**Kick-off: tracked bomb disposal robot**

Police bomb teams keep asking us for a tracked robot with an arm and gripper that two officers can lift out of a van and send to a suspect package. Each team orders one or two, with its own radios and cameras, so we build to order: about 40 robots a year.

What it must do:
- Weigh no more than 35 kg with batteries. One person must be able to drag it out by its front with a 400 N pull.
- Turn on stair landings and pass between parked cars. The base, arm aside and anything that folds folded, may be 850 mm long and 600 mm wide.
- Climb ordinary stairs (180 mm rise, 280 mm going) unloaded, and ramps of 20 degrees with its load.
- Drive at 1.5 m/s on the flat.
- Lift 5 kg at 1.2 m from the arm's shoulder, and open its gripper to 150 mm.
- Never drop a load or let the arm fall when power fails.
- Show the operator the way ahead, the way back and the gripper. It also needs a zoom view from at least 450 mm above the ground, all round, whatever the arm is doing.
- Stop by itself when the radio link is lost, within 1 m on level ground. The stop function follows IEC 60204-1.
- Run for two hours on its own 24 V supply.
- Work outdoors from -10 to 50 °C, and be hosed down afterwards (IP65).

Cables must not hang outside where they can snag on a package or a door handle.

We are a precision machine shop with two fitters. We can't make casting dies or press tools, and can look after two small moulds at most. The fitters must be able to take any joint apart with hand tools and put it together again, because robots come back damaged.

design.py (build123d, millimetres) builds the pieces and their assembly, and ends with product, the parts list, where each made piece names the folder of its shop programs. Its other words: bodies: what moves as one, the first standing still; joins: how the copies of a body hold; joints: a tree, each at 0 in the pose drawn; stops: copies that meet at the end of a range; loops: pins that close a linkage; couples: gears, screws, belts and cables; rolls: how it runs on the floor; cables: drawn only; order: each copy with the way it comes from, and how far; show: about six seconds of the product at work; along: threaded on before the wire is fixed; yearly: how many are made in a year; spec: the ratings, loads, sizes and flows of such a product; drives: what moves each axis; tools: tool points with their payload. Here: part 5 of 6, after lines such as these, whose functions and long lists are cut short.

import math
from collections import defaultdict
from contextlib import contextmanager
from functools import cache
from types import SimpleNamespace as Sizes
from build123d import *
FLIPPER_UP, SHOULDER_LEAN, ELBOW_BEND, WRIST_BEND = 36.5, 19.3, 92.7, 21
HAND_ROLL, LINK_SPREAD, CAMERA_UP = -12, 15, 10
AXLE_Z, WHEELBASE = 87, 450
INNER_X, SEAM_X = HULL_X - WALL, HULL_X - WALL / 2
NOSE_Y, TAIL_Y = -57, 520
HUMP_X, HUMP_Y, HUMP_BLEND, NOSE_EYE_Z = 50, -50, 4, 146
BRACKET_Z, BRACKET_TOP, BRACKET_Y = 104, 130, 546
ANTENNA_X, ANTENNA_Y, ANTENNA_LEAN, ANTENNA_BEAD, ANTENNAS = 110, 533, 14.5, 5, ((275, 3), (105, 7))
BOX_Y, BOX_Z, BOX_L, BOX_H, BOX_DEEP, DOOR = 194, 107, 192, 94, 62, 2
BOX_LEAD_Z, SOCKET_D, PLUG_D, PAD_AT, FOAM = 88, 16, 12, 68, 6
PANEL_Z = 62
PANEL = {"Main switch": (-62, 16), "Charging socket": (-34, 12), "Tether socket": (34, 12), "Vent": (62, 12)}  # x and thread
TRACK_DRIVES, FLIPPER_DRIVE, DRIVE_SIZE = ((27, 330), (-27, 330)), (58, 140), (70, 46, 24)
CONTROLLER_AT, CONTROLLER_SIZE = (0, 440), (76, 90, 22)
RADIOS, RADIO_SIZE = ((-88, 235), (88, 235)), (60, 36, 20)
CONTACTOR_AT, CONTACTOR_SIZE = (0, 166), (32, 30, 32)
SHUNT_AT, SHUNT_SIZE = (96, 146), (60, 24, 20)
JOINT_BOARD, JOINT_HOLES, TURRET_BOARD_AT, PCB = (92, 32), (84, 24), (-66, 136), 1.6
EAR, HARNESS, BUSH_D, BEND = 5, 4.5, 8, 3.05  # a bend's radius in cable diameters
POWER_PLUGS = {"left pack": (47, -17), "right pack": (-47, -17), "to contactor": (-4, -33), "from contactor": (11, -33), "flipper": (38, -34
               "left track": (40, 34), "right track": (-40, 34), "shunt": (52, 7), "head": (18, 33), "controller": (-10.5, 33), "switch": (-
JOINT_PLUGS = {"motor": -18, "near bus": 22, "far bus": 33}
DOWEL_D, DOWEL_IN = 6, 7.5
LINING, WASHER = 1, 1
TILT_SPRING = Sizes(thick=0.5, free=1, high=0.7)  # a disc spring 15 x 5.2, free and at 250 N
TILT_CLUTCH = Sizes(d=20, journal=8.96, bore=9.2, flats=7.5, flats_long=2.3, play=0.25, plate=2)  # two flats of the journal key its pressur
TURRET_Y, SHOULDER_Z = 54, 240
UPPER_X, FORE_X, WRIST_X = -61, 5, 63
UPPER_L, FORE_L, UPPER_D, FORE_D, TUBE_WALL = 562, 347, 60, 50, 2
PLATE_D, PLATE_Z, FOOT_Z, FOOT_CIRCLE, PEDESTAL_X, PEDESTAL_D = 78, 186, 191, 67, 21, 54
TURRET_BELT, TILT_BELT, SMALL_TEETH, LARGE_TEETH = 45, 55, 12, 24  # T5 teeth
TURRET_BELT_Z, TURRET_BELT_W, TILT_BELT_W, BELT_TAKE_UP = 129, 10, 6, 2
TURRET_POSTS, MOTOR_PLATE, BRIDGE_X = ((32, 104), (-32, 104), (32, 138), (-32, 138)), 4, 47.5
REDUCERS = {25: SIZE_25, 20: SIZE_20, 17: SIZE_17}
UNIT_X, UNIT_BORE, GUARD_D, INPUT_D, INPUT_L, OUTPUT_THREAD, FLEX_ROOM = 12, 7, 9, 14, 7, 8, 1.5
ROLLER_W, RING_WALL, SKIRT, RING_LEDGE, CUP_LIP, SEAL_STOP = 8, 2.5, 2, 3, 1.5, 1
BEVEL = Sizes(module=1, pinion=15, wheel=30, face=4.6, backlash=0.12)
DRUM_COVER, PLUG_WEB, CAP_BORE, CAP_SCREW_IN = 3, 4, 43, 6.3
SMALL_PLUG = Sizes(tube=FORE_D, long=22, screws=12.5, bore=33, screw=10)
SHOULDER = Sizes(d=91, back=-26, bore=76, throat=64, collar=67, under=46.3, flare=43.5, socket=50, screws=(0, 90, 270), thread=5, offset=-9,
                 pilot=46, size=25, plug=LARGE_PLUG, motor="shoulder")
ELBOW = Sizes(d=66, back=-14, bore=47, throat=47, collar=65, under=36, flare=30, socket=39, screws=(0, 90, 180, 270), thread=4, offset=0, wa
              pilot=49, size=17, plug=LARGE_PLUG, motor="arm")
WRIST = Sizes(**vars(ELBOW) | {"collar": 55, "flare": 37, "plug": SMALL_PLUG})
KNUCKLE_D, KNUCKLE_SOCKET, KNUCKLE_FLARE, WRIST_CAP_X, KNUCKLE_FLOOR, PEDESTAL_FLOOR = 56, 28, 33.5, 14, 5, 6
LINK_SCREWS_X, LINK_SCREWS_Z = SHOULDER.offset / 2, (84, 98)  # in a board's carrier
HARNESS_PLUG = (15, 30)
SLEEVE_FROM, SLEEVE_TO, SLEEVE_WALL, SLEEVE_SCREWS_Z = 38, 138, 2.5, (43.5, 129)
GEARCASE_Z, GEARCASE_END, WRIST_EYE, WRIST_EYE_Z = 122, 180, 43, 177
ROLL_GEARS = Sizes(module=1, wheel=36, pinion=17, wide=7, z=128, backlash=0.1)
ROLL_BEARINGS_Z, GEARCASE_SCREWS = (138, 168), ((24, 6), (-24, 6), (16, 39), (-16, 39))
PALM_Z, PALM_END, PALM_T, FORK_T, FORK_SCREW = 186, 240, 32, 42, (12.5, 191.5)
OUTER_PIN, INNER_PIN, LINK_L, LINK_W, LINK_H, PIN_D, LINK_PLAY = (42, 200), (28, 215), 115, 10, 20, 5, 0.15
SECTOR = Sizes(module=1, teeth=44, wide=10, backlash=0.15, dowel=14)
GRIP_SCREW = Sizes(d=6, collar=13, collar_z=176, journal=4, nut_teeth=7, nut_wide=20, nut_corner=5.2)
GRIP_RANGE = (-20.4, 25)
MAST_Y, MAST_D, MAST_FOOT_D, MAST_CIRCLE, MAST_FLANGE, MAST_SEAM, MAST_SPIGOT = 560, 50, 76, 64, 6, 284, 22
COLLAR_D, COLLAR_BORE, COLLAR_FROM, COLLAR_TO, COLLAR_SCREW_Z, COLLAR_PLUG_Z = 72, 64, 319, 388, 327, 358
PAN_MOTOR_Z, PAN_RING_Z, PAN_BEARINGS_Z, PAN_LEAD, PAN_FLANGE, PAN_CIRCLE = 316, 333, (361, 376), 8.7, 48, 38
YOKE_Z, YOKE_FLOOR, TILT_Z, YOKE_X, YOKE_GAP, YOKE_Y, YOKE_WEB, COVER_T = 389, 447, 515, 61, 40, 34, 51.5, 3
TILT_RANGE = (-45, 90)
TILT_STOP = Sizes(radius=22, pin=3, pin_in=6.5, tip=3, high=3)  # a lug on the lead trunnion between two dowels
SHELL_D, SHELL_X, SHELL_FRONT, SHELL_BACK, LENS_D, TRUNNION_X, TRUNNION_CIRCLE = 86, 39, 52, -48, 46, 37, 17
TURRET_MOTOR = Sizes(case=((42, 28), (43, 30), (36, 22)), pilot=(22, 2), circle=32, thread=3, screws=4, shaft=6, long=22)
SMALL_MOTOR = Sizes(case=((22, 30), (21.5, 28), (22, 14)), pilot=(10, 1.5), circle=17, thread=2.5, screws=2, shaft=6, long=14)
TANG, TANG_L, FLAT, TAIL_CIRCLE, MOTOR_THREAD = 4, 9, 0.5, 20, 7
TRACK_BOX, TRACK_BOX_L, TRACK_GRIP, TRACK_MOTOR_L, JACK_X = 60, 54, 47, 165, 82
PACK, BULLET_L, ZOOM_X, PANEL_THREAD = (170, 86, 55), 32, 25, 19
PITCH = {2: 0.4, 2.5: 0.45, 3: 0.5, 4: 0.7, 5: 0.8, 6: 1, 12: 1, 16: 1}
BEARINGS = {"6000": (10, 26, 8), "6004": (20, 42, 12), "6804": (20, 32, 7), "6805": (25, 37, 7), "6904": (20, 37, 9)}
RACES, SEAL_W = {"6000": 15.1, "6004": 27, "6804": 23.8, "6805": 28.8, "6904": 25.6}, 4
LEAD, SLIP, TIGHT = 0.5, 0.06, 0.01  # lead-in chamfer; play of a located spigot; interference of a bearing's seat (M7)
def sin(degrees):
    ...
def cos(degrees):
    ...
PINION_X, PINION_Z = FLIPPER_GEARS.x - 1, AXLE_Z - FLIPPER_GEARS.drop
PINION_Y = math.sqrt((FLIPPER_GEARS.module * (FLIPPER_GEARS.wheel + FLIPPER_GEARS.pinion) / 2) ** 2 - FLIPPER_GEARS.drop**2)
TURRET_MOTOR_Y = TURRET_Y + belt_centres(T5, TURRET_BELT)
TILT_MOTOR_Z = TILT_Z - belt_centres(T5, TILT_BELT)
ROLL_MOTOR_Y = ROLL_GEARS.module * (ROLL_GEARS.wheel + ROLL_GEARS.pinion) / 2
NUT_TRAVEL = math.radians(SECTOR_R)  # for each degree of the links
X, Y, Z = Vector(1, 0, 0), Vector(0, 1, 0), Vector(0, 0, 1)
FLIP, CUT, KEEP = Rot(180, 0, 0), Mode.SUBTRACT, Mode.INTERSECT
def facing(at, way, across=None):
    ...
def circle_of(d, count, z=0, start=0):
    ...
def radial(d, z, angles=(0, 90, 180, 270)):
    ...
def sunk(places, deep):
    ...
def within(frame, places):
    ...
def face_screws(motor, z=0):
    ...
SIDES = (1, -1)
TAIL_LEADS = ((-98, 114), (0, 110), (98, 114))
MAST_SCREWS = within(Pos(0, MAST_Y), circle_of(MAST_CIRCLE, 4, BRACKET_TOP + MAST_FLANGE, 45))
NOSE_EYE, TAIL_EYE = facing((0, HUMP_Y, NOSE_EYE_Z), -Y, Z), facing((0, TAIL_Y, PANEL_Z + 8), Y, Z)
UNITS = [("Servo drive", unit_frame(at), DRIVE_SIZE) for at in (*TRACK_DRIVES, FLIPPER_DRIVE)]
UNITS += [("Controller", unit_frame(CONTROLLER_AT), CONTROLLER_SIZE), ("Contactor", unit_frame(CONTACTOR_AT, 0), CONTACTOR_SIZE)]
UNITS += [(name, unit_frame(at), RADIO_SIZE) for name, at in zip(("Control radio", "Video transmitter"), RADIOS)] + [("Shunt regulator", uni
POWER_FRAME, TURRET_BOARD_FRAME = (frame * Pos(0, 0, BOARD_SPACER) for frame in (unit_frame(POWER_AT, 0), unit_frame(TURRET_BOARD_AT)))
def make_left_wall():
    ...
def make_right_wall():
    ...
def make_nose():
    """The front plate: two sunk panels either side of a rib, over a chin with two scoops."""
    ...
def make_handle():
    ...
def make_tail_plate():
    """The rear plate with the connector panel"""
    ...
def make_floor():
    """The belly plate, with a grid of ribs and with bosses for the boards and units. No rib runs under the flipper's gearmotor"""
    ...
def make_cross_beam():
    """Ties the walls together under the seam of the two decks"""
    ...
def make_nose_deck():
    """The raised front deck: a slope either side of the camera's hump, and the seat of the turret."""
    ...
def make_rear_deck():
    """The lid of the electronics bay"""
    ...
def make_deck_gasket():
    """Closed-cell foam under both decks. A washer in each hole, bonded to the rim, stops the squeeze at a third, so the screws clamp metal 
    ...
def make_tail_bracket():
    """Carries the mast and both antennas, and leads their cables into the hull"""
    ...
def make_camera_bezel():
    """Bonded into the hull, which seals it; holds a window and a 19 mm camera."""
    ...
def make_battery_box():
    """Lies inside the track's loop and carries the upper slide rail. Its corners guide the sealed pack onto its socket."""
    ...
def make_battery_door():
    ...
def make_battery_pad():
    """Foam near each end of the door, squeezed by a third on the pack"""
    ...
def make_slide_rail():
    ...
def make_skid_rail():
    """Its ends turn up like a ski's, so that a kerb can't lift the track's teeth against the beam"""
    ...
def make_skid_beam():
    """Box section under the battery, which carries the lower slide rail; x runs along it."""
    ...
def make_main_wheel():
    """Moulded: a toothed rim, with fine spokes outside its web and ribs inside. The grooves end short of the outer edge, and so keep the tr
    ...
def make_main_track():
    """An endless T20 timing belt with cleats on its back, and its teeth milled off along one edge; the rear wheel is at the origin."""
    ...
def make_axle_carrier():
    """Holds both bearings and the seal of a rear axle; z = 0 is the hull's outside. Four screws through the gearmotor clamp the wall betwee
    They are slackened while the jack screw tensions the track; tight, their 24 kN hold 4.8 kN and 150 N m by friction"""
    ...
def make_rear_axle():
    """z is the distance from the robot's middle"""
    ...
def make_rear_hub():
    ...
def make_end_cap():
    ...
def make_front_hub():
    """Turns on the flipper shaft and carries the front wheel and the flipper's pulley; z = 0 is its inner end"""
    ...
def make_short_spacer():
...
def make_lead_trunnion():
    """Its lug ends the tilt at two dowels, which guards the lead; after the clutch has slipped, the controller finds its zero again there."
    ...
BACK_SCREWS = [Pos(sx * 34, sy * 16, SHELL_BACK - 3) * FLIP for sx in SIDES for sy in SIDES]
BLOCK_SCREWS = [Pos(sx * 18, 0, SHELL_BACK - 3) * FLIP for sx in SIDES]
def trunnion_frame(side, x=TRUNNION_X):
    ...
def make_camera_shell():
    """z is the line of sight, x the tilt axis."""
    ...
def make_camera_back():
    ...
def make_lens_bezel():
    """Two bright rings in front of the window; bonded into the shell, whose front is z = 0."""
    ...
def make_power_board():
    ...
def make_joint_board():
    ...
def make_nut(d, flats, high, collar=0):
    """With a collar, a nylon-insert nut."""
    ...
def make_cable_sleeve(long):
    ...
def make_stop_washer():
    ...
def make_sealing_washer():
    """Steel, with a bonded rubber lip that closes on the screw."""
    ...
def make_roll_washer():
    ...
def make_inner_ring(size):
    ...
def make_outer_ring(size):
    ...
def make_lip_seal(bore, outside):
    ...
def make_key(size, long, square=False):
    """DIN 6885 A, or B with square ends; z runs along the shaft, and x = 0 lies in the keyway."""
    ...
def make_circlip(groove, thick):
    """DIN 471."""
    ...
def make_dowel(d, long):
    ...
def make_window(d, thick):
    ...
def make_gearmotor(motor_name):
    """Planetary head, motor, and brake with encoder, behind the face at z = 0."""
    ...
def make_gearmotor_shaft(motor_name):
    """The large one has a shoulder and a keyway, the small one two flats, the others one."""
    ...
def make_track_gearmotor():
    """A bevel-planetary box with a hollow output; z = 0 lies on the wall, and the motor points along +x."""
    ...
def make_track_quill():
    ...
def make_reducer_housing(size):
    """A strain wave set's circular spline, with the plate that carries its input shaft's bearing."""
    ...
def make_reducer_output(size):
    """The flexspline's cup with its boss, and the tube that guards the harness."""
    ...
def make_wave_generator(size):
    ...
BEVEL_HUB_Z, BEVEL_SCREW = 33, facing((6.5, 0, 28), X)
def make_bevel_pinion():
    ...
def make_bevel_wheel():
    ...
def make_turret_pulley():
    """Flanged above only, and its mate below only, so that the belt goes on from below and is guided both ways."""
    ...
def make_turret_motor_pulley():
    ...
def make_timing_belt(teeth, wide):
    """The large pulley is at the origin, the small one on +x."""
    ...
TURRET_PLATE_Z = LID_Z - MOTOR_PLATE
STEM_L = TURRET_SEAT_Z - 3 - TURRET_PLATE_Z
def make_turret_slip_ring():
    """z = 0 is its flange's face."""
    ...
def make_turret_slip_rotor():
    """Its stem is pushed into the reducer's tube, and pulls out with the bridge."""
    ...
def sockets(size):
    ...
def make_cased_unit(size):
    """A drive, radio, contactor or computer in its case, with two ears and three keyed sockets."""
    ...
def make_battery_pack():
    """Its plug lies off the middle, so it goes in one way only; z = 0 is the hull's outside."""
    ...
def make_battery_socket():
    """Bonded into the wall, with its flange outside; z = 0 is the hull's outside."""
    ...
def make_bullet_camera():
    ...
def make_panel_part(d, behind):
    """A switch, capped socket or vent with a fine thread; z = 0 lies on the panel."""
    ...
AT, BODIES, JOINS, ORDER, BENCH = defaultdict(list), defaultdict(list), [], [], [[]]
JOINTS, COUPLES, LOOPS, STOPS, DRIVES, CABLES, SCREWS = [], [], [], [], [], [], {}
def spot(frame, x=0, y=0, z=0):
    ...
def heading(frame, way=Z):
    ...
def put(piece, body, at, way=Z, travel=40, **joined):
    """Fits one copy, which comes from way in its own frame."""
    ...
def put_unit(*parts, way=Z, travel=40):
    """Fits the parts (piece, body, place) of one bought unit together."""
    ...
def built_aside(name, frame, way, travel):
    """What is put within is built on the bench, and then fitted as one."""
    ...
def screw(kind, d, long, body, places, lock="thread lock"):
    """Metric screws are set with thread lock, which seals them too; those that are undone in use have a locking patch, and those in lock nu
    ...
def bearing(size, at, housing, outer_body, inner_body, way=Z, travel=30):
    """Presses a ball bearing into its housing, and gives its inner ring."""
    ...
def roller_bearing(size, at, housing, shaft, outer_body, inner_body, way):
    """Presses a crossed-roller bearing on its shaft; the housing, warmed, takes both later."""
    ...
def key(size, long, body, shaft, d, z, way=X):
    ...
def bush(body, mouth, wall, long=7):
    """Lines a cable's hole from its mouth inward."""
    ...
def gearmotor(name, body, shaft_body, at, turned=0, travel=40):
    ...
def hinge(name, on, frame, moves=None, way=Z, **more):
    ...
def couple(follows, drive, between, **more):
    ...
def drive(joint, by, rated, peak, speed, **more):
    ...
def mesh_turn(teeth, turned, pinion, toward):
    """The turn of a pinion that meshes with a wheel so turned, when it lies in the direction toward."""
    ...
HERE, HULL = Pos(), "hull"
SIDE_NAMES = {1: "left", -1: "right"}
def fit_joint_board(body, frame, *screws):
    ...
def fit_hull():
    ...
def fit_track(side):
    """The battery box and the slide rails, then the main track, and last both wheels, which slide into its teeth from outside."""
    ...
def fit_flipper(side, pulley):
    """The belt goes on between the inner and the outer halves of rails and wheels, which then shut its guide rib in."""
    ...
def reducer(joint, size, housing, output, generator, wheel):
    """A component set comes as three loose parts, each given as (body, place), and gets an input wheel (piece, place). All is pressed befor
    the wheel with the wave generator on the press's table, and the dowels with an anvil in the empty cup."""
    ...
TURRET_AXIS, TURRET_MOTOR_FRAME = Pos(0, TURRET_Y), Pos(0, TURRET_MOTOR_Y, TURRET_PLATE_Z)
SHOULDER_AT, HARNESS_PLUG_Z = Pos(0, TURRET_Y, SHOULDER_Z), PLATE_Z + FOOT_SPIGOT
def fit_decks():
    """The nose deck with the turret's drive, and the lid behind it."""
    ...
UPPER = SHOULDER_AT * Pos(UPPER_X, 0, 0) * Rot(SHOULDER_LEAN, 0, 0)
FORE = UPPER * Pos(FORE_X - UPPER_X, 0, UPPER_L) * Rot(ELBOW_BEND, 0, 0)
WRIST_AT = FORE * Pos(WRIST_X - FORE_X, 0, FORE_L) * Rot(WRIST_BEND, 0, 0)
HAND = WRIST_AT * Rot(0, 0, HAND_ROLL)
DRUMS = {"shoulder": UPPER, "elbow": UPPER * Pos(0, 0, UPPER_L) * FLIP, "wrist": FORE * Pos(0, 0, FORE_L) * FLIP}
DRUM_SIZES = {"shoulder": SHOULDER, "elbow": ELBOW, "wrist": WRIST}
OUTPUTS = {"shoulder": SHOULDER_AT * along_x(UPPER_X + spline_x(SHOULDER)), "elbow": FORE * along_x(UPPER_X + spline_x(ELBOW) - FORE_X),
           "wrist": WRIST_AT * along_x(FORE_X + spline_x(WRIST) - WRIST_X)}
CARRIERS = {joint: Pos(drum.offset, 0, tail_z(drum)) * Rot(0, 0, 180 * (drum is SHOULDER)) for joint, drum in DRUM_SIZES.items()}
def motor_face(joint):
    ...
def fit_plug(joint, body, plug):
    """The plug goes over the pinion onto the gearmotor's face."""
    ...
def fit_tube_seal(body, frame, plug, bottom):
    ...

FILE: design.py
def fit_drive(joint, body):
    """A joint's gearmotor, with the bevel pinion in front and the driver board behind."""
    frame, drum, shaft_body = DRUMS[joint], DRUM_SIZES[joint], f"{joint} pinion"
    axis, carrier, face = frame * Pos(drum.offset, 0), frame * CARRIERS[joint], motor_face(joint)
    motor = gearmotor(drum.motor.title(), body, shaft_body, face, 180, 70)
    pinion = put("Bevel pinion", shaft_body, axis * Rot(0, 0, 180), -Z)
    screw("Set", 3, 4, shaft_body, [axis * Rot(0, 0, 180) * BEVEL_SCREW])
    put("Board carrier", body, carrier)
    screw("Cap", 3, 10, body, within(carrier, circle_of(TAIL_CIRCLE, 2, 4)))
    fit_joint_board(body, carrier * BOARD_IN_CARRIER, "Tapping", 2.2, 6.5)
    hinge(shaft_body, body, face, way=-Z)
    return Sizes(motor=motor, pinion=pinion)


def fit_drum(joint, body, output_body, ratio, inside):
    """A drum with its reducer, bevel wheel, output bearing and seals, screwed over the end of the tube that has the drive inside."""
    frame, drum, input_body = DRUMS[joint], DRUM_SIZES[joint], f"{joint} input"
    unit, face, kind = REDUCERS[drum.size], frame * along_x(spline_x(drum)), "Shoulder" if drum is SHOULDER else "Drum"
    with built_aside(f"{joint} drum", frame, -Z, 80):
        housing = put(f"{joint.title()} drum", body, frame)
        bush(body, frame * Pos(*drum.way, drum.socket), housing, 20)
        fit_tube_seal(body, frame, drum.plug, drum.socket)
        with built_aside(f"{joint} reducer", frame, X, 40):
            output, generator, wheel = reducer(joint, drum.size, (body, face), (output_body, OUTPUTS[joint]), (input_body, face), ("Bevel wheel", frame * along_x(drum.offset)))
        ring_copy = put(f"{kind} ring", body, face)
        screw("Countersunk", unit.screw, 20 if drum is SHOULDER else 16, body, within(face, unit_screws(unit, unit.spline + RING_LEDGE)))
        with built_aside(f"{joint} output", face, Z, 40):
            cup, liner = put(f"{kind} cup", output_body, OUTPUTS[joint]), 13 if drum is SHOULDER else 10
            bush(output_body, OUTPUTS[joint] * Pos(0, 0, unit.long + liner), cup, liner)
            roller_bearing(drum.size, face * Pos(0, 0, roller_z(unit)), ring_copy, cup, body, output_body, Z)
        outside = Pos(0, 0, roller_z(unit) + ROLLER_W)
        with built_aside(f"{joint} gland", face, Z, 30):
            gland_copy = put(f"{kind} gland", body, face * outside)
            put(f"Lip seal {joint_seal(unit)[0]}", body, face * outside * Pos(0, 0, SEAL_STOP), travel=10, press=gland_copy)
        put(f"{kind} nut", output_body, OUTPUTS[joint] * outside, travel=30)
    screw("Countersunk", drum.thread, drum.plug.screw, body, within(frame, tube_screws(drum, drum.collar, drum.socket)))
    put(f"{kind} cover", body, frame * along_x(drum.back) * FLIP)
    screw("Countersunk", 2.5, 8, body, within(frame, cover_screws(drum)))
    hinge(input_body, body, face)
    couple(input_body, joint, [generator, output], ratio=ratio, unit=True)
    couple(f"{joint} pinion", input_body, [inside.pinion, wheel], ratio=-BEVEL.wheel / BEVEL.pinion)


def fit_knuckle(joint, body, frame, floor, cap, end):
    """Bolts a knuckle to a reducer's output from inside, through the cup, and closes it."""
    drum, unit = DRUM_SIZES[joint], REDUCERS[DRUM_SIZES[joint].size]
    screw("Cap", unit.thread, floor + drum.floor + OUTPUT_THREAD - 1, body, within(OUTPUTS[joint], output_screws(unit, unit.long + drum.floor + floor)))
    with built_aside(cap.lower(), frame, X, 20):
        put(cap, body, frame * along_x(end))
        put("O-ring 40", body, frame * along_x(end - 2.525), -Z, 12)
    screw("Set", 3, 5, body, within(frame, cap_screws(CAP_BORE - SLIP - 2 + 10, end)))


def fit_arm():
    """Every plug is mated in the open: the upper arm's two drives are wired on the bench, and the forearm's lead is long enough to meet the wrist's drive outside the tube."""
    upper, fore = "upper arm", "forearm"
    with built_aside("upper arm", HERE, -X, 40):
        shoulder = fit_drive("shoulder", upper)
        fit_plug("shoulder", upper, "Shoulder plug")
        put("Carrier link", upper, UPPER * facing((LINK_SCREWS_X, -CARRIER_BACK, 0), Y, Z))
        with built_aside("elbow drive", UPPER, -Y, 60):
            elbow = fit_drive("elbow", upper)
        screw("Tapping", 2.2, 6.5, upper, [DRUMS[joint] * CARRIERS[joint] * at for joint in ("shoulder", "elbow") for at in LINK_SCREWS])
        put("Upper arm tube", upper, UPPER * Pos(0, 0, SHOULDER.socket), travel=UPPER_L)
        fit_plug("elbow", upper, "Large plug")
        fit_drum("shoulder", upper, "turret", 160, shoulder)
        fit_drum("elbow", upper, fore, -120, elbow)
    fit_knuckle("shoulder", "turret", SHOULDER_AT, PEDESTAL_FLOOR, "Pedestal cap", PEDESTAL_X)
    with built_aside("forearm", HERE, X, 40):
        put("Forearm tube", fore, FORE * Pos(0, 0, KNUCKLE_SOCKET))
        put("Small plug", fore, FORE * Pos(0, 0, KNUCKLE_SOCKET), -Z)
        with built_aside("elbow knuckle", FORE, -Z, 40):
            bush(fore, FORE * Pos(0, 0, KNUCKLE_SOCKET), put("Elbow knuckle", fore, FORE))
            fit_tube_seal(fore, FORE, SMALL_PLUG, KNUCKLE_SOCKET)
        screw("Countersunk", WRIST.thread, SMALL_PLUG.screw, fore, within(FORE, tube_screws(WRIST, WRIST.collar, KNUCKLE_SOCKET)))
    fit_knuckle("elbow", fore, FORE, KNUCKLE_FLOOR, "Elbow cap", KNUCKLE_D / 2)
    with built_aside("wrist drive", DRUMS["wrist"], -Z, 280):
        wrist = fit_drive("wrist", fore)
        fit_plug("wrist", fore, "Small plug")
    fit_drum("wrist", fore, "wrist", -120, wrist)
    put("Wrist knuckle", "wrist", WRIST_AT, X)
    fit_knuckle("wrist", "wrist", WRIST_AT, KNUCKLE_FLOOR, "Wrist cap", WRIST_CAP_X)
    # Straight ahead, the arm would meet the camera's head or the hull near the ends of these ranges, so the turret turns first
    bearings = {joint: DRUMS[joint] * along_x(spline_x(drum) + roller_z(REDUCERS[drum.size]) + ROLLER_W / 2) for joint, drum in DRUM_SIZES.items()}
    hinge("shoulder", "turret", bearings["shoulder"], upper, range=[-85 - SHOULDER_LEAN, 105 - SHOULDER_LEAN], after={"turret": 25})
    hinge("elbow", upper, bearings["elbow"], fore, range=[-150 - ELBOW_BEND, 150 - ELBOW_BEND], after={"turret": -12})
    hinge("wrist", fore, bearings["wrist"], range=[-100 - WRIST_BEND, 100 - WRIST_BEND])
    # The shoulder's 2240:1 turns the motor's lasting 0.1 N m, and its 0.14 N m at the driver's 4.9 A, into these torques at 55 %
    drive("shoulder", shoulder.motor, 120, 170, 18, brake=True)
    drive("elbow", elbow.motor, 51, 70, 30, brake=True)
    drive("wrist", wrist.motor, 51, 70, 30, brake=True)


def fit_pin(body, frame, x=0, z=0):
    at = frame * facing((x, PALM_T / 2, z), Y, X)
    put("Pivot pin", body, at, travel=45)
    put("E-clip", body, at * Pos(0, 0, -PIN_GRIP - 0.75), -X, 10)


def fit_gripper():
    nut_frame = HAND * Pos(0, 0, INNER_PIN[1])
    put("Screw bush", "hand", HAND * Pos(0, 0, PALM_Z) * FLIP, travel=20, press=put("Palm", "hand", HAND))
    nut = put("Rack nut", "rack nut", nut_frame, X, 70)
    with built_aside("grip screw", HAND, -Z, 70):
        spindle = put("Grip screw", "grip screw", HAND)
        put("O-ring 10", "grip screw", HAND * Pos(0, 0, SCREW_SEAL_Z), travel=70)
    hinge("grip screw", "hand", nut_frame)
    JOINTS.append({"name": "rack nut", "type": "slide", "on": "hand", "moves": "rack nut", "at": spot(nut_frame), "axis": heading(nut_frame)})
    for side, name in SIDE_NAMES.items():
        inner, outer = (HAND * Pos(side * x, 0, z) * Rot(0, side * LINK_SPREAD, 0) for x, z in (INNER_PIN, OUTER_PIN))
        finger_frame = inner * Pos(0, 0, LINK_L) * Rot(0, -side * LINK_SPREAD, 0) * Rot(0, 0, 90 - 90 * side)
        with built_aside(f"{name} inner link", HAND, X * side, 50):
            link = put("Inner link", f"{name} inner link", inner)
            sector_copy = put("Finger sector", f"{name} inner link", HAND * facing((side * INNER_PIN[0], 0, INNER_PIN[1]), Y * side, -X * side), X)
            put("Sector dowel", f"{name} inner link", inner * facing((0, -LINK_H / 2, SECTOR.dowel), Y), travel=25, press=link)
        fit_pin("hand", HAND, side * INNER_PIN[0], INNER_PIN[1])
        put("Outer link", f"{name} outer link", outer, X * side)
        fit_pin("hand", HAND, side * OUTER_PIN[0], OUTER_PIN[1])
        with built_aside(f"{name} finger", HAND, Z, 40):
            finger = put("Finger", f"{name} finger", finger_frame)
            put("Finger pad", f"{name} finger", finger_frame, -X, glue=finger)
        for link_frame in (inner, outer):
            fit_pin(f"{name} finger", link_frame * Pos(0, 0, LINK_L) * Rot(0, -side * LINK_SPREAD, 0))
        joint = "grip" if side > 0 else "right inner link"
        hinge(joint, "hand", inner, f"{name} inner link", Y, **({"range": list(GRIP_RANGE)} if side > 0 else {}))
        hinge(f"{name} outer link", "hand", outer, way=Y)
        hinge(f"{name} finger", f"{name} inner link", inner * Pos(0, 0, LINK_L), way=Y)
        LOOPS.append({"between": [f"{name} finger", f"{name} outer link"], "at": spot(outer, z=LINK_L), "axis": heading(HAND, Y)})
        if side > 0:
            couple("rack nut", joint, [nut, sector_copy], ratio=NUT_TRAVEL)
        else:
            couple(joint, "rack nut", [sector_copy, nut], ratio=-1 / NUT_TRAVEL)
    couple("grip screw", "rack nut", [spindle, nut], ratio=-360 / PITCH[GRIP_SCREW.d])


def fit_wrist():
    g, wrist = ROLL_GEARS, "wrist"
    with built_aside("wrist gearcase", WRIST_AT, Z, 30):
        nose = put("Wrist nose", wrist, WRIST_AT)
        put("Roll bush", wrist, WRIST_AT * ROLL_BUSH_AT, -Z, press=nose)
        put("Bullet camera", wrist, WRIST_AT * Pos(0, WRIST_EYE, WRIST_EYE_Z - 4), -Z, 60)
        screw("Set", 3, 4, wrist, sunk([WRIST_AT * WRIST_CAMERA_SCREW], 0.5))
        put("Wrist window", wrist, WRIST_AT * Pos(0, WRIST_EYE, WRIST_EYE_Z - 2.2), glue=nose)
        # A tube through the empty rear seat backs the front bearing while the spindle is pressed in. The rear bearing follows, pushed on both of its rings
        front = bearing("6804", WRIST_AT * Pos(0, 0, ROLL_BEARINGS_Z[1]), nose, wrist, "hand")
        put("Lip seal 24", wrist, WRIST_AT * Pos(0, 0, GEARCASE_END - SEAL_W), press=nose)
        spindle = put("Roll spindle", "hand", HAND, travel=70)
        rear = bearing("6804", WRIST_AT * Pos(0, 0, ROLL_BEARINGS_Z[0]), nose, wrist, "hand", -Z)
        JOINS.extend([name, spindle, "press"] for name in (front, rear))
        key(4, 10, "hand", HAND, 20, g.z + 5, -Z)
        gear = put("Roll gear", "hand", HAND * Pos(0, 0, g.z), -Z)
        put("Roll washer", "hand", HAND * Pos(0, 0, g.z - 1), -Z)
        put("Circlip 20", "hand", HAND * Pos(0, 0, g.z - 2.2) * Rot(0, 0, 180), -Z)
        with built_aside("wrist motors", WRIST_AT, -Z, 40):
            grip_frame, roll_frame = within(WRIST_AT, WRIST_MOTORS)
            turned = mesh_turn(g.wheel, HAND_ROLL, g.pinion, 90) - 90
            bush(wrist, WRIST_AT * WRIST_BUSH, put("Wrist motor plate", wrist, WRIST_AT))
            grip_motor = gearmotor("Grip", wrist, "grip screw", grip_frame, HAND_ROLL - 90)
            roll_motor = gearmotor("Servo", wrist, "roll pinion", roll_frame, turned)
            screw("Countersunk", 2.5, 10, wrist, [frame * at for frame in (grip_frame, roll_frame) for at in face_screws(SMALL_MOTOR, MOTOR_PLATE)])
            pinion_frame = roll_frame * Rot(0, 0, turned) * Pos(0, 0, g.z - GEARCASE_Z + MOTOR_PLATE)
            pinion = put("Roll pinion", "roll pinion", pinion_frame)
            screw("Set", 3, 5, "roll pinion", within(pinion_frame, radial(14, -PINION_HUB / 2, (90,))))
        screw("Cap", 3, 10, wrist, [WRIST_AT * Pos(x, y, GEARCASE_Z - MOTOR_PLATE) * FLIP for x, y in GEARCASE_SCREWS])
        put("Wrist sleeve", wrist, WRIST_AT, -Z, 110)
        screw("Countersunk", 3, 8, wrist, within(WRIST_AT, sleeve_screws(SLEEVE_SCREWS_Z[1])))
    screw("Countersunk", 3, 8, wrist, within(WRIST_AT, sleeve_screws(SLEEVE_SCREWS_Z[0])))
    hinge("wrist roll", wrist, WRIST_AT * Pos(0, 0, ROLL_BEARINGS_Z[1]), "hand")
    hinge("roll pinion", wrist, roll_frame)
    couple("roll pinion", "wrist roll", [pinion, gear], ratio=-g.wheel / g.pinion)
    put("Thrust washer", "hand", HAND * Pos(0, 0, THRUST_FLOOR))
    with built_aside("gripper", HAND, Z, 90):
        fit_gripper()
    screw("Countersunk", 3, 10, "hand", within(HAND, FORK_SCREWS))
    drive("wrist roll", roll_motor, 4, 6.5, 60)
    drive("grip", grip_motor, 17, 28, 13, **{"with": "wrist roll"})


MAST = Pos(0, MAST_Y)
CAMERA = MAST * Pos(0, 0, TILT_Z) * Rot(90 - CAMERA_UP, 0, 0)
PAN_MOTOR = MAST * Pos(0, 0, PAN_MOTOR_Z)


def fit_head():
    """The camera in its yoke, on the pan spindle and its collar."""
    belt_frame = MAST * facing((TILT_BELT_X, 0, TILT_Z), X, -Z)
    yoke = put("Yoke", "yoke", MAST)
    screw("Button", 4, 8, "yoke", [MAST * YOKE_PLUG])
    motor = gearmotor("Servo", "yoke", "tilt pinion", MAST * TILT_MOTOR, 180 + 180 / SMALL_TEETH, 130)
    screw("Countersunk", 2.5, 10, "yoke", within(MAST * TILT_MOTOR, face_screws(SMALL_MOTOR, TILT_WEB)))
    pins = [put("Stop pin", "yoke", at, travel=20, press=yoke) for at in sunk(within(MAST, STOP_PINS), TILT_STOP.pin_in)]
    with built_aside("camera", HERE, Z, 100):
        shell = put("Camera shell", "camera", CAMERA)
        with built_aside("lens", CAMERA, Z, 20):
            bezel = put("Lens bezel", "camera", CAMERA * Pos(0, 0, SHELL_FRONT), glue=shell)
            put("Lens window", "camera", CAMERA * Pos(0, 0, SHELL_FRONT - 7), -Z, glue=bezel)
        with built_aside("zoom camera", CAMERA, -Z, 110):
            put("Camera back", "camera", CAMERA)
            put("Zoom camera", "camera", CAMERA)
            screw("Countersunk", 3, 8, "camera", within(CAMERA, BLOCK_SCREWS))
        screw("Countersunk", 3, 8, "camera", within(CAMERA, BACK_SCREWS))
    for side, piece in ((1, "Drive trunnion"), (-1, "Lead trunnion")):
        frame = CAMERA * trunnion_frame(side)
        put("Lip seal 25", "yoke", frame * Pos(0, 0, YOKE_GAP + SEAL_W - TRUNNION_X) * FLIP, -Z, press=yoke)
        bearing("6805", frame * Pos(0, 0, TRUNNION_L - BEARINGS["6805"][2]), yoke, "yoke", "camera")
        trunnion_copy = put(piece, "camera", frame)
        screw("Cap", 2.5, 12, "camera", within(frame, TRUNNION_SCREWS))
    bush("camera", frame * Pos(0, 0, TRUNNION_L), trunnion_copy, 20)
    with built_aside("tilt belt with its pulleys", belt_frame, Z, 30):
        belt = put("Tilt belt", "yoke", belt_frame)
        small = put("Tilt motor pulley", "tilt pinion", belt_frame * Pos(TILT_Z - TILT_MOTOR_Z, 0) * Rot(0, 0, 180 / SMALL_TEETH), press=motor[1])
        BENCH[-1][-1].update(path=[heading(belt_frame, X * (TILT_MOTOR_Z - TILT_Z)), heading(belt_frame, Z * 20)])
        pulley = put("Tilt pulley", "camera", belt_frame)
        put("Tilt lining", "camera", belt_frame * Pos(0, 0, -0.2) * FLIP, travel=10, glue=pulley)
        put("Tilt lining", "camera", outer_face := belt_frame * Pos(0, 0, TILT_BELT_W + 0.2), travel=10, glue=pulley)
    put("Tilt clutch plate", "camera", plate_frame := CAMERA * trunnion_frame(1, outer_face.position.X + LINING))
    put("Tilt clutch spring", "camera", plate_frame * Pos(0, 0, TILT_CLUTCH.plate))
    screw("Cap", 5, 10, "camera", [plate_frame * Pos(0, 0, TILT_CLUTCH.plate + TILT_SPRING.high)])
    for side, piece in ((1, "Belt cover"), (-1, "Lead cover")):
        put(piece, "yoke", MAST * facing((side * YOKE_X, 0, 0), X * side, Y * side))
        screw("Countersunk", 2.5, 8, "yoke", within(MAST, side_screws(side)))
    spindle = put("Pan spindle", "yoke", MAST, -Z)
    screw("Countersunk", 3, 10, "yoke", within(MAST, PAN_SCREWS))
    screw("Set", 3, 4, "yoke", within(MAST, radial(TANG + 8, COLLAR_SCREW_Z, (270,))))
    with built_aside("pan collar", HERE, -Z, 80):
        collar = put("Pan collar", HULL, MAST)
        upper = bearing("6805", MAST * Pos(0, 0, PAN_BEARINGS_Z[1]), collar, HULL, "yoke", Z, 60)
        put("Lip seal 28", HULL, MAST * Pos(0, 0, COLLAR_TO - SEAL_W), press=collar)
    # A tube through the empty lower seat presses the upper bearing on. The lower bearing follows, pushed on both of its rings
    lower = bearing("6805", MAST * Pos(0, 0, PAN_BEARINGS_Z[0]), collar, HULL, "yoke", -Z, 60)
    JOINS.extend([name, spindle, "press"] for name in (upper, lower))
    put("Circlip 25", "yoke", MAST * Pos(0, 0, PAN_BEARINGS_Z[0] - 1.2), -Z, 60)
    hinge("pan", HULL, MAST * Pos(0, 0, PAN_BEARINGS_Z[1]), "yoke")
    hinge("tilt", "yoke", CAMERA, "camera", -X, range=[end - CAMERA_UP for end in TILT_RANGE])
    STOPS.extend({"joint": "tilt", "at": end - CAMERA_UP, "between": [trunnion_copy, pin]} for end, pin in zip(TILT_RANGE, pins))
    hinge("tilt pinion", "yoke", MAST * TILT_MOTOR, way=-Z)
    couple("tilt pinion", "tilt", [small, pulley], belt=belt)
    drive("tilt", motor, 1, 1.3, 60)  # the clutch slips at the peak, before the belt jumps: 250 N on two linings at 0.37, at 7.3 mm radius


def fit_mast():
    put("Mast foot", HULL, MAST)
    screw("Cap", 5, 16, HULL, MAST_SCREWS)
    put("Mast tube", HULL, MAST)
    with built_aside("pan drive", HERE, Z, 60):
        put("Mast head", HULL, MAST)
        motor = gearmotor("Servo", HULL, "yoke", PAN_MOTOR, 0, 100)
        screw("Countersunk", 2.5, 10, HULL, within(PAN_MOTOR, face_screws(SMALL_MOTOR, MOTOR_PLATE)))
        put_unit(("Pan slip ring", HULL, MAST), ("Pan slip ring rotor", "yoke", MAST))
        screw("Cap", 3, 8, HULL, within(MAST, PAN_RING_SCREWS))
    screw("Button", 3, 8, HULL, [MAST * at for z in MAST_SCREW_Z for at in radial(MAST_D, z, MAST_ANGLES)])
    with built_aside("head", HERE, Z, 70):
        fit_head()
    screw("Countersunk", 3, 10, HULL, within(MAST, radial(COLLAR_D, COLLAR_SCREW_Z)))
    screw("Set", 3, 5, HULL, within(MAST, radial(COLLAR_D, COLLAR_PLUG_Z, (270,))))
    for side, piece in ((-1, "Control antenna"), (1, "Video antenna")):
        put(piece, HULL, Pos(side * ANTENNA_X, ANTENNA_Y, BRACKET_TOP))
    drive("pan", motor, 2, 3.3, 120)


fit_hull()
for robot_side in SIDES:
    fit_flipper(robot_side, fit_track(robot_side))
fit_decks()
fit_arm()
fit_wrist()
fit_mast()
ORDER += BENCH.pop()


# ================================================================ cables
def run(d, body, frame, *corners):
    """Stations along straight runs between corners, with the bends rounded to three diameters and a little more."""
    points = [(frame * Pos(corner)).position for corner in corners]
    ways = [(b - a).normalized() for a, b in zip(points, points[1:])]
    stations = [(points[0], ways[0])]
    for point, before, after in zip(points[1:], ways, ways[1:]):
        half = before.get_angle(after) / 2
        back = BEND * d * sin(half) / cos(half)
        stations += [(point - before * back, before), (point + after * back, after)]
    stations.append((points[-1], ways[-1]))
    apart = [station for station, last in zip(stations, [None, *stations]) if not last or (station[0] - last[0]).length > 0.5]
    return [[body, [round(v, 2) for v in point], [round(v, 4) for v in way]] for point, way in apart]


def cable(d, *runs, finish="black rubber"):
    """Each run is a body, a frame on it, and corners in that frame."""
    CABLES.append({"d": d, "finish": finish, "through": [station for one in runs for station in run(d, *one)]})


def jumper(d, start, end, high, *via, **finish):
    """In the hull: up from one plug, across at a height, and down to the other."""
    cable(d, (HULL, HERE, start, (*start[:2], high), *((*p, high) for p in via), (*end[:2], high), end), **finish)


def power_plug(name, pin=0):
    x, y = POWER_PLUGS[name]
    return spot(POWER_FRAME, x + pin, y, PCB + 1)


def joint_plug(frame, name, above=1):
    return spot(frame, JOINT_PLUGS[name], 0, PCB + above)


def socket(unit, which, across=0):
    _, frame, size = UNITS[unit]
    return spot(frame * sockets(size)[which], y=across)

def wire_hull():
    left_drive, right_drive, flipper_drive, controller, contactor, *radios, shunt = range(len(UNITS))
    for side, name in SIDE_NAMES.items():
        unit, radio = (left_drive, radios[1]) if side > 0 else (right_drive, radios[0])
        for pole, finish in ((1, "red rubber"), (-1, "black rubber")):
            end, y = power_plug(f"{name} pack", pole * 3.6), BOX_Y - side * pole * 2
            cable(3.4, (HULL, HERE, (side * INNER_X, y, BOX_LEAD_Z), (side * 96, y, BOX_LEAD_Z), (*end[:2], BOX_LEAD_Z), end), finish=finish)
        jumper(5, power_plug(f"{name} track"), socket(unit, 0), 84)
        x, y, z = socket(unit, 2)
        cable(6, (HULL, HERE, (x, y, z), (x, y, AXLE_Z), (side * (INNER_X - TRACK_BOX_L / 2 - 25), y, AXLE_Z)))
        jumper(3.5, socket(controller, 1, -side * 9), socket(radio, 1), 104, (side * 46, 400), (side * 46, 246))
        x, y, z = socket(radio, 0)
        hole_x, hole_z = side * TAIL_LEADS[2][0], TAIL_LEADS[2][1]
        cable(2.5, (HULL, HERE, (x, y, z), (x, y, 122), (hole_x, TAIL_Y - 34, 122), (hole_x, TAIL_Y - 16, hole_z), (hole_x, TAIL_Y + 2, hole_z),
                    (side * ANTENNA_X, ANTENNA_Y, hole_z), (side * ANTENNA_X, ANTENNA_Y, BRACKET_TOP - 8)))
        jumper(5.5, power_plug("from contactor" if side > 0 else "to contactor"), socket(contactor, 1 + side), 94, finish="red rubber")  # 10 mm2, on ring lugs
    jumper(2.5, power_plug("coil"), socket(contactor, 1), 84)
    jumper(4, power_plug("shunt"), socket(shunt, 2), 78)
    jumper(5, power_plug("flipper"), socket(flipper_drive, 2), 84)
    jumper(6, socket(flipper_drive, 0), (-30, PINION_Y + 18, PINION_Z + 17.3), 104)
    jumper(5, power_plug("controller"), socket(controller, 0, 6), 94)
    jumper(3, socket(controller, 0, -6), socket(right_drive, 1, -6), 76)
    jumper(3, socket(right_drive, 1, 6), socket(left_drive, 1, 6), 80)
    jumper(3, socket(left_drive, 1, -6), socket(flipper_drive, 1), 99, (33, 200))
    for plug, piece, behind in (("switch", "Main switch", 25), ("charger", "Charging socket", 22)):
        x, d = PANEL[piece]
        jumper(4, power_plug(plug), (x, TAIL_Y - behind, PANEL_Z + d / 2 - 1), 122)
    jumper(4, socket(controller, 2, -8), (PANEL["Tether socket"][0], TAIL_Y - 22, PANEL_Z + 5), 86)
    x, y, z = socket(controller, 2)
    cable(2.4, (HULL, HERE, rear := spot(TAIL_EYE, z=-BULLET_L - 1.7), (x, y, rear[2]), (x, y, z)))
    x, y, z = socket(controller, 1)
    cable(2.4, (HULL, HERE, spot(NOSE_EYE, z=-BULLET_L - 1.7), (0, -6, NOSE_EYE_Z), (0, -6, 111), (-40, 30, 111), (-40, 300, 111), (x, y, 111), (x, y, z)))
    jumper(HARNESS, power_plug("arm"), joint_plug(TURRET_BOARD_FRAME, "far bus"), 70)
    x, y, z = joint_plug(TURRET_BOARD_FRAME, "near bus")
    cable(HARNESS, (HULL, HERE, (x, y, z), (x, y, 107), (x, TURRET_Y, 107), (-11, TURRET_Y, 107)))
    x, y, z = joint_plug(TURRET_BOARD_FRAME, "motor")
    cable(4, (HULL, HERE, (x, y, z), (x, y, 58), (-TURRET_MOTOR.case[2][0] / 2, TURRET_MOTOR_Y, 58)))


def wire_arm():
    """The harness runs along the axis of each joint, and from board to board. It has no jacket: its fine-stranded PTFE cores and its micro-coax lie loose
    in a braided sleeve, so that in a joint they wind round each other, each bent and hardly twisted."""
    high, loop = 17, BEND * HARNESS + 0.1

    def from_drum(joint):
        """From a reducer's tube past the gears and the motor to the joint's board."""
        drum, board_frame = DRUM_SIZES[joint], CARRIERS[joint] * BOARD_IN_CARRIER
        if drum is SHOULDER:
            way = [(-17.5, 0, 0), (*drum.way, 20), (*drum.way, tail_z(drum) + 50)]
        else:
            way = [(drum.way[0], 0, 0), (*drum.way, 12.5), (*drum.way, tail_z(drum) + 50)]
        return [(spline_x(drum) - INPUT_L + 2, 0, 0), *way, joint_plug(board_frame, "near bus", high + 2), joint_plug(board_frame, "near bus")]

    def board_points(joint, name, *heights):
        return [joint_plug(DRUMS[joint] * CARRIERS[joint] * BOARD_IN_CARRIER, name, above) for above in heights]

    cable(HARNESS, ("turret", TURRET_AXIS, (0, 0, TURRET_PLATE_Z + STEM_L), (0, 0, HARNESS_PLUG_Z)))
    cable(HARNESS, ("turret", SHOULDER_AT, (0, 0, HARNESS_PLUG_Z + HARNESS_PLUG[1] - SHOULDER_Z), (0, 0, 0), (SHOULDER_FACE_X - 2, 0, 0)), ("upper arm", UPPER, *from_drum("shoulder")))
    cable(HARNESS, ("upper arm", HERE, *board_points("shoulder", "far bus", 1, high), *board_points("elbow", "far bus", high, 1)))
    # The service loop behind the wrist's board lets its drive come right out of the forearm, still plugged in
    far = FORE_L - tail_z(WRIST) - 11
    spare = [spot(FORE, *corner) for corner in ((0, 0, 0), (0, 0, 40), (-loop, 15, 68), (-loop, 15, far), (loop, 15, far), (loop, 15, 57), (8, -15, 57))]
    cable(HARNESS, ("upper arm", DRUMS["elbow"], *reversed(from_drum("elbow"))),
          ("forearm", HERE, spot(FORE, output_face(ELBOW, UPPER_X, FORE_X) - 2), *spare, *board_points("wrist", "far bus", high, 1)))
    grip_tail = GEARCASE_Z - MOTOR_PLATE - sum(long for _, long in SMALL_MOTOR.case)
    cable(HARNESS, ("forearm", DRUMS["wrist"], *reversed(from_drum("wrist"))), ("wrist", WRIST_AT, (output_face(WRIST, FORE_X, WRIST_X) - 2, 0, 0), (1, 0, 0), (1, 0, grip_tail)))
    for joint, body in (("shoulder", "upper arm"), ("elbow", "upper arm"), ("wrist", "forearm")):
        x, y, z = joint_plug(BOARD_IN_CARRIER, "motor")
        cable(4, (body, DRUMS[joint] * CARRIERS[joint], (0, 1, 0), (0, 1, 6), (0, 13, 21), (0, 13, z), (x, y, z)))
    r, z = SMALL_MOTOR.case[2][0] / 2, grip_tail + 7
    cable(3, ("wrist", WRIST_AT, (r, 0, z), (r + 11, 0, z), (r + 11, ROLL_MOTOR_Y, z), (r, ROLL_MOTOR_Y, z)))
    cable(2.4, ("wrist", WRIST_AT, (0, ROLL_MOTOR_Y + r, z), (0, WRIST_EYE + 2.2, z), (0, WRIST_EYE + 2.2, WRIST_EYE_Z - 4 - BULLET_L)))


def wire_mast():
    long, z, start = sum(long for _, long in SMALL_MOTOR.case), TAIL_LEADS[1][1], power_plug("head")
    cable(HARNESS, (HULL, HERE, start, (*start[:2], z), (0, TAIL_Y - 40, z), (0, MAST_Y, z + 0.5), (0, MAST_Y, PAN_MOTOR_Z - long)))
    low = PAN_MOTOR_Z - long - 24
    cable(3.5, (HULL, MAST, (-8.5, 0, PAN_MOTOR_Z - long), (-8.5, 0, low), (PAN_LEAD_IN, 0, low), (PAN_LEAD_IN, 0, PAN_RING_Z)))
    cable(3.5, ("yoke", MAST, (-PAN_LEAD, 0, PAN_BEARINGS_Z[0] - 0.5), (-PAN_LEAD, 0, TILT_MOTOR_Z - SMALL_MOTOR.case[1][0] / 2)))
    side = 3 - YOKE_X
    cable(3.5, ("yoke", MAST, (YOKE_WEB - TILT_WEB - long, 0, TILT_MOTOR_Z), (side, 0, TILT_MOTOR_Z), (side, 0, TILT_Z), (-YOKE_GAP - 4, 0, TILT_Z)),
          ("camera", CAMERA, (-ZOOM_X - 2, 0, 0), (-ZOOM_X, 0, 0)))


wire_hull()
wire_arm()
wire_mast()

if __name__ == "__main__":
    assembly = Compound(children=[
        *[at * make_floor() for at in AT["Floor"]],  # Floor
        *[at * make_power_board() for at in AT["Power board"]],  # Power board
        *[at * make_joint_board() for at in AT["Joint board"]],  # Joint board
        *[at * make_left_wall() for at in AT["Left wall"]],  # Left wall
        *[at * make_axle_carrier() for at in AT["Axle carrier"]],  # Axle carrier
        *[at * make_rear_axle() for at in AT["Rear axle"]],  # Rear axle
        *[at * make_flipper_shaft() for at in AT["Flipper shaft"]],  # Flipper shaft
        *[at * make_flipper_gear() for at in AT["Flipper gear"]],  # Flipper gear
        *[at * make_flipper_motor_mount() for at in AT["Flipper motor mount"]],  # Flipper motor mount
        *[at * make_flipper_pinion() for at in AT["Flipper pinion"]],  # Flipper pinion
        *[at * make_right_wall() for at in AT["Right wall"]],  # Right wall
        *[at * make_nose() for at in AT["Nose"]],  # Nose
        *[at * make_handle() for at in AT["Handle"]],  # Handle
        *[at * make_tail_plate() for at in AT["Tail plate"]],  # Tail plate
        *[at * make_tail_bracket() for at in AT["Tail bracket"]],  # Tail bracket
        *[at * make_camera_bezel() for at in AT["Camera bezel"]],  # Camera bezel
        *[at * make_cross_beam() for at in AT["Cross beam"]],  # Cross beam
        *[at * make_battery_box() for at in AT["Battery box"]],  # Battery box
        *[at * make_slide_rail() for at in AT["Slide rail"]],  # Slide rail
        *[at * make_skid_beam() for at in AT["Skid beam"]],  # Skid beam
        *[at * make_battery_door() for at in AT["Battery door"]],  # Battery door
        *[at * make_battery_pad() for at in AT["Battery pad"]],  # Battery pad
        *[at * make_rear_hub() for at in AT["Rear hub"]],  # Rear hub
        *[at * make_end_cap() for at in AT["End cap"]],  # End cap
        *[at * make_main_wheel() for at in AT["Main wheel"]],  # Main wheel
        *[at * make_short_spacer() for at in AT["Short spacer"]],  # Short spacer
        *[at * make_front_hub() for at in AT["Front hub"]],  # Front hub
        *[at * make_long_spacer() for at in AT["Long spacer"]],  # Long spacer
        *[at * make_flipper_pulley() for at in AT["Flipper pulley"]],  # Flipper pulley
        *[at * make_main_track() for at in AT["Main track"]],  # Main track
        *[at * make_flipper_frame() for at in AT["Flipper frame"]],  # Flipper frame
        *[at * make_frame_hub() for at in AT["Frame hub"]],  # Frame hub
        *[at * make_flipper_rail() for at in AT["Flipper rail"]],  # Flipper rail
        *[at * make_tip_housing() for at in AT["Tip housing"]],  # Tip housing
        *[at * make_tip_axle() for at in AT["Tip axle"]],  # Tip axle
        *[at * make_tip_wheel() for at in AT["Tip wheel"]],  # Tip wheel
        *[at * make_tip_hub() for at in AT["Tip hub"]],  # Tip hub
        *[at * make_idler_hub() for at in AT["Idler hub"]],  # Idler hub
        *[at * make_flipper_idler() for at in AT["Flipper idler"]],  # Flipper idler
        *[at * make_flipper_belt() for at in AT["Flipper belt"]],  # Flipper belt
        *[at * make_deck_gasket() for at in AT["Deck gasket"]],  # Deck gasket
        *[at * make_nose_deck() for at in AT["Nose deck"]],  # Nose deck
        *[at * make_turret_ring() for at in AT["Turret ring"]],  # Turret ring
        *[at * make_turret_plate() for at in AT["Turret plate"]],  # Turret plate
        *[at * make_turret_motor_plate() for at in AT["Turret motor plate"]],  # Turret motor plate
        *[at * make_rear_deck() for at in AT["Rear deck"]],  # Rear deck
        *[at * make_pedestal() for at in AT["Pedestal"]],  # Pedestal
        *[at * make_upper_arm_tube() for at in AT["Upper arm tube"]],  # Upper arm tube
        *[at * make_large_plug() for at in AT["Large plug"]],  # Large plug
        *[at * make_board_carrier() for at in AT["Board carrier"]],  # Board carrier
        *[at * make_shoulder_drum() for at in AT["Shoulder drum"]],  # Shoulder drum
        *[at * make_shoulder_ring() for at in AT["Shoulder ring"]],  # Shoulder ring
        *[at * make_shoulder_cover() for at in AT["Shoulder cover"]],  # Shoulder cover
        *[at * make_elbow_drum() for at in AT["Elbow drum"]],  # Elbow drum
        *[at * make_drum_ring() for at in AT["Drum ring"]],  # Drum ring
        *[at * make_drum_cover() for at in AT["Drum cover"]],  # Drum cover
        *[at * make_pedestal_cap() for at in AT["Pedestal cap"]],  # Pedestal cap
        *[at * make_forearm_tube() for at in AT["Forearm tube"]],  # Forearm tube
        *[at * make_small_plug() for at in AT["Small plug"]],  # Small plug
        *[at * make_elbow_knuckle() for at in AT["Elbow knuckle"]],  # Elbow knuckle
        *[at * make_wrist_drum() for at in AT["Wrist drum"]],  # Wrist drum
        *[at * make_elbow_cap() for at in AT["Elbow cap"]],  # Elbow cap
        *[at * make_wrist_knuckle() for at in AT["Wrist knuckle"]],  # Wrist knuckle
        *[at * make_wrist_cap() for at in AT["Wrist cap"]],  # Wrist cap
        *[at * make_wrist_sleeve() for at in AT["Wrist sleeve"]],  # Wrist sleeve
        *[at * make_wrist_nose() for at in AT["Wrist nose"]],  # Wrist nose
        *[at * make_roll_spindle() for at in AT["Roll spindle"]],  # Roll spindle
        *[at * make_roll_gear() for at in AT["Roll gear"]],  # Roll gear
        *[at * make_wrist_motor_plate() for at in AT["Wrist motor plate"]],  # Wrist motor plate
        *[at * make_roll_pinion() for at in AT["Roll pinion"]],  # Roll pinion
        *[at * make_palm() for at in AT["Palm"]],  # Palm
        *[at * make_inner_link() for at in AT["Inner link"]],  # Inner link
        *[at * make_pivot_pin() for at in AT["Pivot pin"]],  # Pivot pin
        *[at * make_outer_link() for at in AT["Outer link"]],  # Outer link
        *[at * make_finger() for at in AT["Finger"]],  # Finger
        *[at * make_finger_pad() for at in AT["Finger pad"]],  # Finger pad
        *[at * make_mast_foot() for at in AT["Mast foot"]],  # Mast foot
        *[at * make_mast_tube() for at in AT["Mast tube"]],  # Mast tube
        *[at * make_mast_head() for at in AT["Mast head"]],  # Mast head
        *[at * make_yoke() for at in AT["Yoke"]],  # Yoke
        *[at * make_camera_shell() for at in AT["Camera shell"]],  # Camera shell
        *[at * make_lens_bezel() for at in AT["Lens bezel"]],  # Lens bezel
        *[at * make_camera_back() for at in AT["Camera back"]],  # Camera back
        *[at * make_drive_trunnion() for at in AT["Drive trunnion"]],  # Drive trunnion
        *[at * make_tilt_clutch_plate() for at in AT["Tilt clutch plate"]],  # Tilt clutch plate
        *[at * make_lead_trunnion() for at in AT["Lead trunnion"]],  # Lead trunnion
        *[at * make_belt_cover() for at in AT["Belt cover"]],  # Belt cover
        *[at * make_lead_cover() for at in AT["Lead cover"]],  # Lead cover
        *[at * make_pan_spindle() for at in AT["Pan spindle"]],  # Pan spindle
        *[at * make_pan_collar() for at in AT["Pan collar"]],  # Pan collar
        *[at * make_shaft_cover() for at in AT["Shaft cover"]],  # Shaft cover
        *[at * make_clutch_hub() for at in AT["Clutch hub"]],  # Clutch hub
        *[at * make_clutch_plate() for at in AT["Clutch plate"]],  # Clutch plate
        *[at * make_skid_rail() for at in AT["Skid rail"]],  # Skid rail
        *[at * make_turret_clamp() for at in AT["Turret clamp"]],  # Turret clamp
        *[at * make_slip_ring_bridge() for at in AT["Slip ring bridge"]],  # Slip ring bridge
        *[at * make_shoulder_plug() for at in AT["Shoulder plug"]],  # Shoulder plug
        *[at * make_carrier_link() for at in AT["Carrier link"]],  # Carrier link
        *[at * make_shoulder_cup() for at in AT["Shoulder cup"]],  # Shoulder cup
        *[at * make_drum_cup() for at in AT["Drum cup"]],  # Drum cup
        *[at * make_turret_nut() for at in AT["Turret nut"]],  # Turret nut
        *[at * make_shoulder_nut() for at in AT["Shoulder nut"]],  # Shoulder nut
        *[at * make_drum_nut() for at in AT["Drum nut"]],  # Drum nut
        *[at * make_shoulder_gland() for at in AT["Shoulder gland"]],  # Shoulder gland
        *[at * make_drum_gland() for at in AT["Drum gland"]],  # Drum gland
        *[at * make_rack_nut() for at in AT["Rack nut"]],  # Rack nut
        *[at * make_grip_screw() for at in AT["Grip screw"]],  # Grip screw
        *[at * make_finger_sector() for at in AT["Finger sector"]],  # Finger sector
        *[at * make_cased_unit(DRIVE_SIZE) for at in AT["Servo drive"]],  # Servo drive
        *[at * make_cased_unit(CONTROLLER_SIZE) for at in AT["Controller"]],  # Controller
        *[at * make_cased_unit(CONTACTOR_SIZE) for at in AT["Contactor"]],  # Contactor
        *[at * make_cased_unit(SHUNT_SIZE) for at in AT["Shunt regulator"]],  # Shunt regulator
        *[at * make_cased_unit(RADIO_SIZE) for at in AT["Control radio"]],  # Control radio
        *[at * make_cased_unit(RADIO_SIZE) for at in AT["Video transmitter"]],  # Video transmitter
        *[at * make_outer_ring("6804") for at in AT["Bearing 6804 outer ring"]],  # Bearing 6804 outer ring
        *[at * make_inner_ring("6804") for at in AT["Bearing 6804 inner ring"]],  # Bearing 6804 inner ring
        *[at * make_lip_seal(20, 28) for at in AT["Lip seal 20"]],  # Lip seal 20
        *[at * make_battery_socket() for at in AT["Battery socket"]],  # Battery socket
        *[at * make_outer_ring("6004") for at in AT["Bearing 6004 outer ring"]],  # Bearing 6004 outer ring
        *[at * make_inner_ring("6004") for at in AT["Bearing 6004 inner ring"]],  # Bearing 6004 inner ring
        *[at * make_key(5, 16) for at in AT["Key 5x5x16"]],  # Key 5x5x16
        *[at * make_track_gearmotor() for at in AT["Track gearmotor"]],  # Track gearmotor
        *[at * make_track_quill() for at in AT["Track gearmotor quill"]],  # Track gearmotor quill
        *[at * make_dowel(DOWEL_D, 16) for at in AT["Mount dowel"]],  # Mount dowel
        *[at * make_gearmotor("flipper") for at in AT["Flipper gearmotor"]],  # Flipper gearmotor
        *[at * make_gearmotor_shaft("flipper") for at in AT["Flipper gearmotor shaft"]],  # Flipper gearmotor shaft
        *[at * make_key(4, 20) for at in AT["Key 4x4x20"]],  # Key 4x4x20
        *[at * make_cable_sleeve(10) for at in AT["Cable sleeve 10"]],  # Cable sleeve 10
        *[at * make_window(22, 2) for at in AT["Bezel window"]],  # Bezel window
        *[at * make_bullet_camera() for at in AT["Bullet camera"]],  # Bullet camera
        *[at * make_panel_part(16, 28) for at in AT["Main switch"]],  # Main switch
        *[at * make_nut(16, 24, 8) for at in AT["Panel nut M16"]],  # Panel nut M16
        *[at * make_panel_part(12, 24) for at in AT["Charging socket"]],  # Charging socket
        *[at * make_nut(12, 18, 6) for at in AT["Panel nut M12"]],  # Panel nut M12
        *[at * make_panel_part(12, 24) for at in AT["Tether socket"]],  # Tether socket
        *[at * make_panel_part(12, 20) for at in AT["Vent"]],  # Vent
        *[at * make_sealing_washer() for at in AT["Sealing washer"]],  # Sealing washer
        *[at * make_nut(3, 5.5, 2.4, 1.6) for at in AT["Lock nut M3"]],  # Lock nut M3
        *[at * make_battery_pack() for at in AT["Battery pack"]],  # Battery pack
        *[at * make_nut(5, 8, 4.7, 1.5) for at in AT["Lock nut M5"]],  # Lock nut M5
        *[at * make_outer_ring("6000") for at in AT["Bearing 6000 outer ring"]],  # Bearing 6000 outer ring
        *[at * make_inner_ring("6000") for at in AT["Bearing 6000 inner ring"]],  # Bearing 6000 inner ring
        *[at * make_circlip(TIP_GROOVE, 1) for at in AT["Circlip 15"]],  # Circlip 15
        *[at * make_stop_washer() for at in AT["Stop washer"]],  # Stop washer
        *[at * make_reducer_housing(20) for at in AT["Reducer 20 housing"]],  # Reducer 20 housing
        *[at * make_reducer_output(20) for at in AT["Reducer 20 output"]],  # Reducer 20 output
        *[at * make_wave_generator(20) for at in AT["Reducer 20 wave generator"]],  # Reducer 20 wave generator
        *[at * make_turret_pulley() for at in AT["Turret pulley"]],  # Turret pulley
        *[at * make_gearmotor("turret") for at in AT["Turret gearmotor"]],  # Turret gearmotor
        *[at * make_gearmotor_shaft("turret") for at in AT["Turret gearmotor shaft"]],  # Turret gearmotor shaft
        *[at * make_turret_motor_pulley() for at in AT["Turret motor pulley"]],  # Turret motor pulley
        *[at * make_turret_slip_ring() for at in AT["Turret slip ring"]],  # Turret slip ring
        *[at * make_turret_slip_rotor() for at in AT["Turret slip ring rotor"]],  # Turret slip ring rotor
        *[at * make_timing_belt(TURRET_BELT, TURRET_BELT_W) for at in AT["Turret belt"]],  # Turret belt
        *[at * make_gearmotor("arm") for at in AT["Arm gearmotor"]],  # Arm gearmotor
        *[at * make_gearmotor_shaft("arm") for at in AT["Arm gearmotor shaft"]],  # Arm gearmotor shaft
        *[at * make_bevel_pinion() for at in AT["Bevel pinion"]],  # Bevel pinion
        *[at * make_cable_sleeve(7) for at in AT["Cable sleeve 7"]],  # Cable sleeve 7
        *[at * make_bevel_wheel() for at in AT["Bevel wheel"]],  # Bevel wheel
        *[at * make_cable_sleeve(20) for at in AT["Cable sleeve 20"]],  # Cable sleeve 20
        *[at * make_cable_sleeve(13) for at in AT["Cable sleeve 13"]],  # Cable sleeve 13
        *[at * make_reducer_housing(17) for at in AT["Reducer 17 housing"]],  # Reducer 17 housing
        *[at * make_reducer_output(17) for at in AT["Reducer 17 output"]],  # Reducer 17 output
        *[at * make_wave_generator(17) for at in AT["Reducer 17 wave generator"]],  # Reducer 17 wave generator
        *[at * make_window(18, 2) for at in AT["Wrist window"]],  # Wrist window
        *[at * make_lip_seal(24, 32) for at in AT["Lip seal 24"]],  # Lip seal 24
        *[at * make_key(4, 10) for at in AT["Key 4x4x10"]],  # Key 4x4x10
        *[at * make_roll_washer() for at in AT["Roll washer"]],  # Roll washer
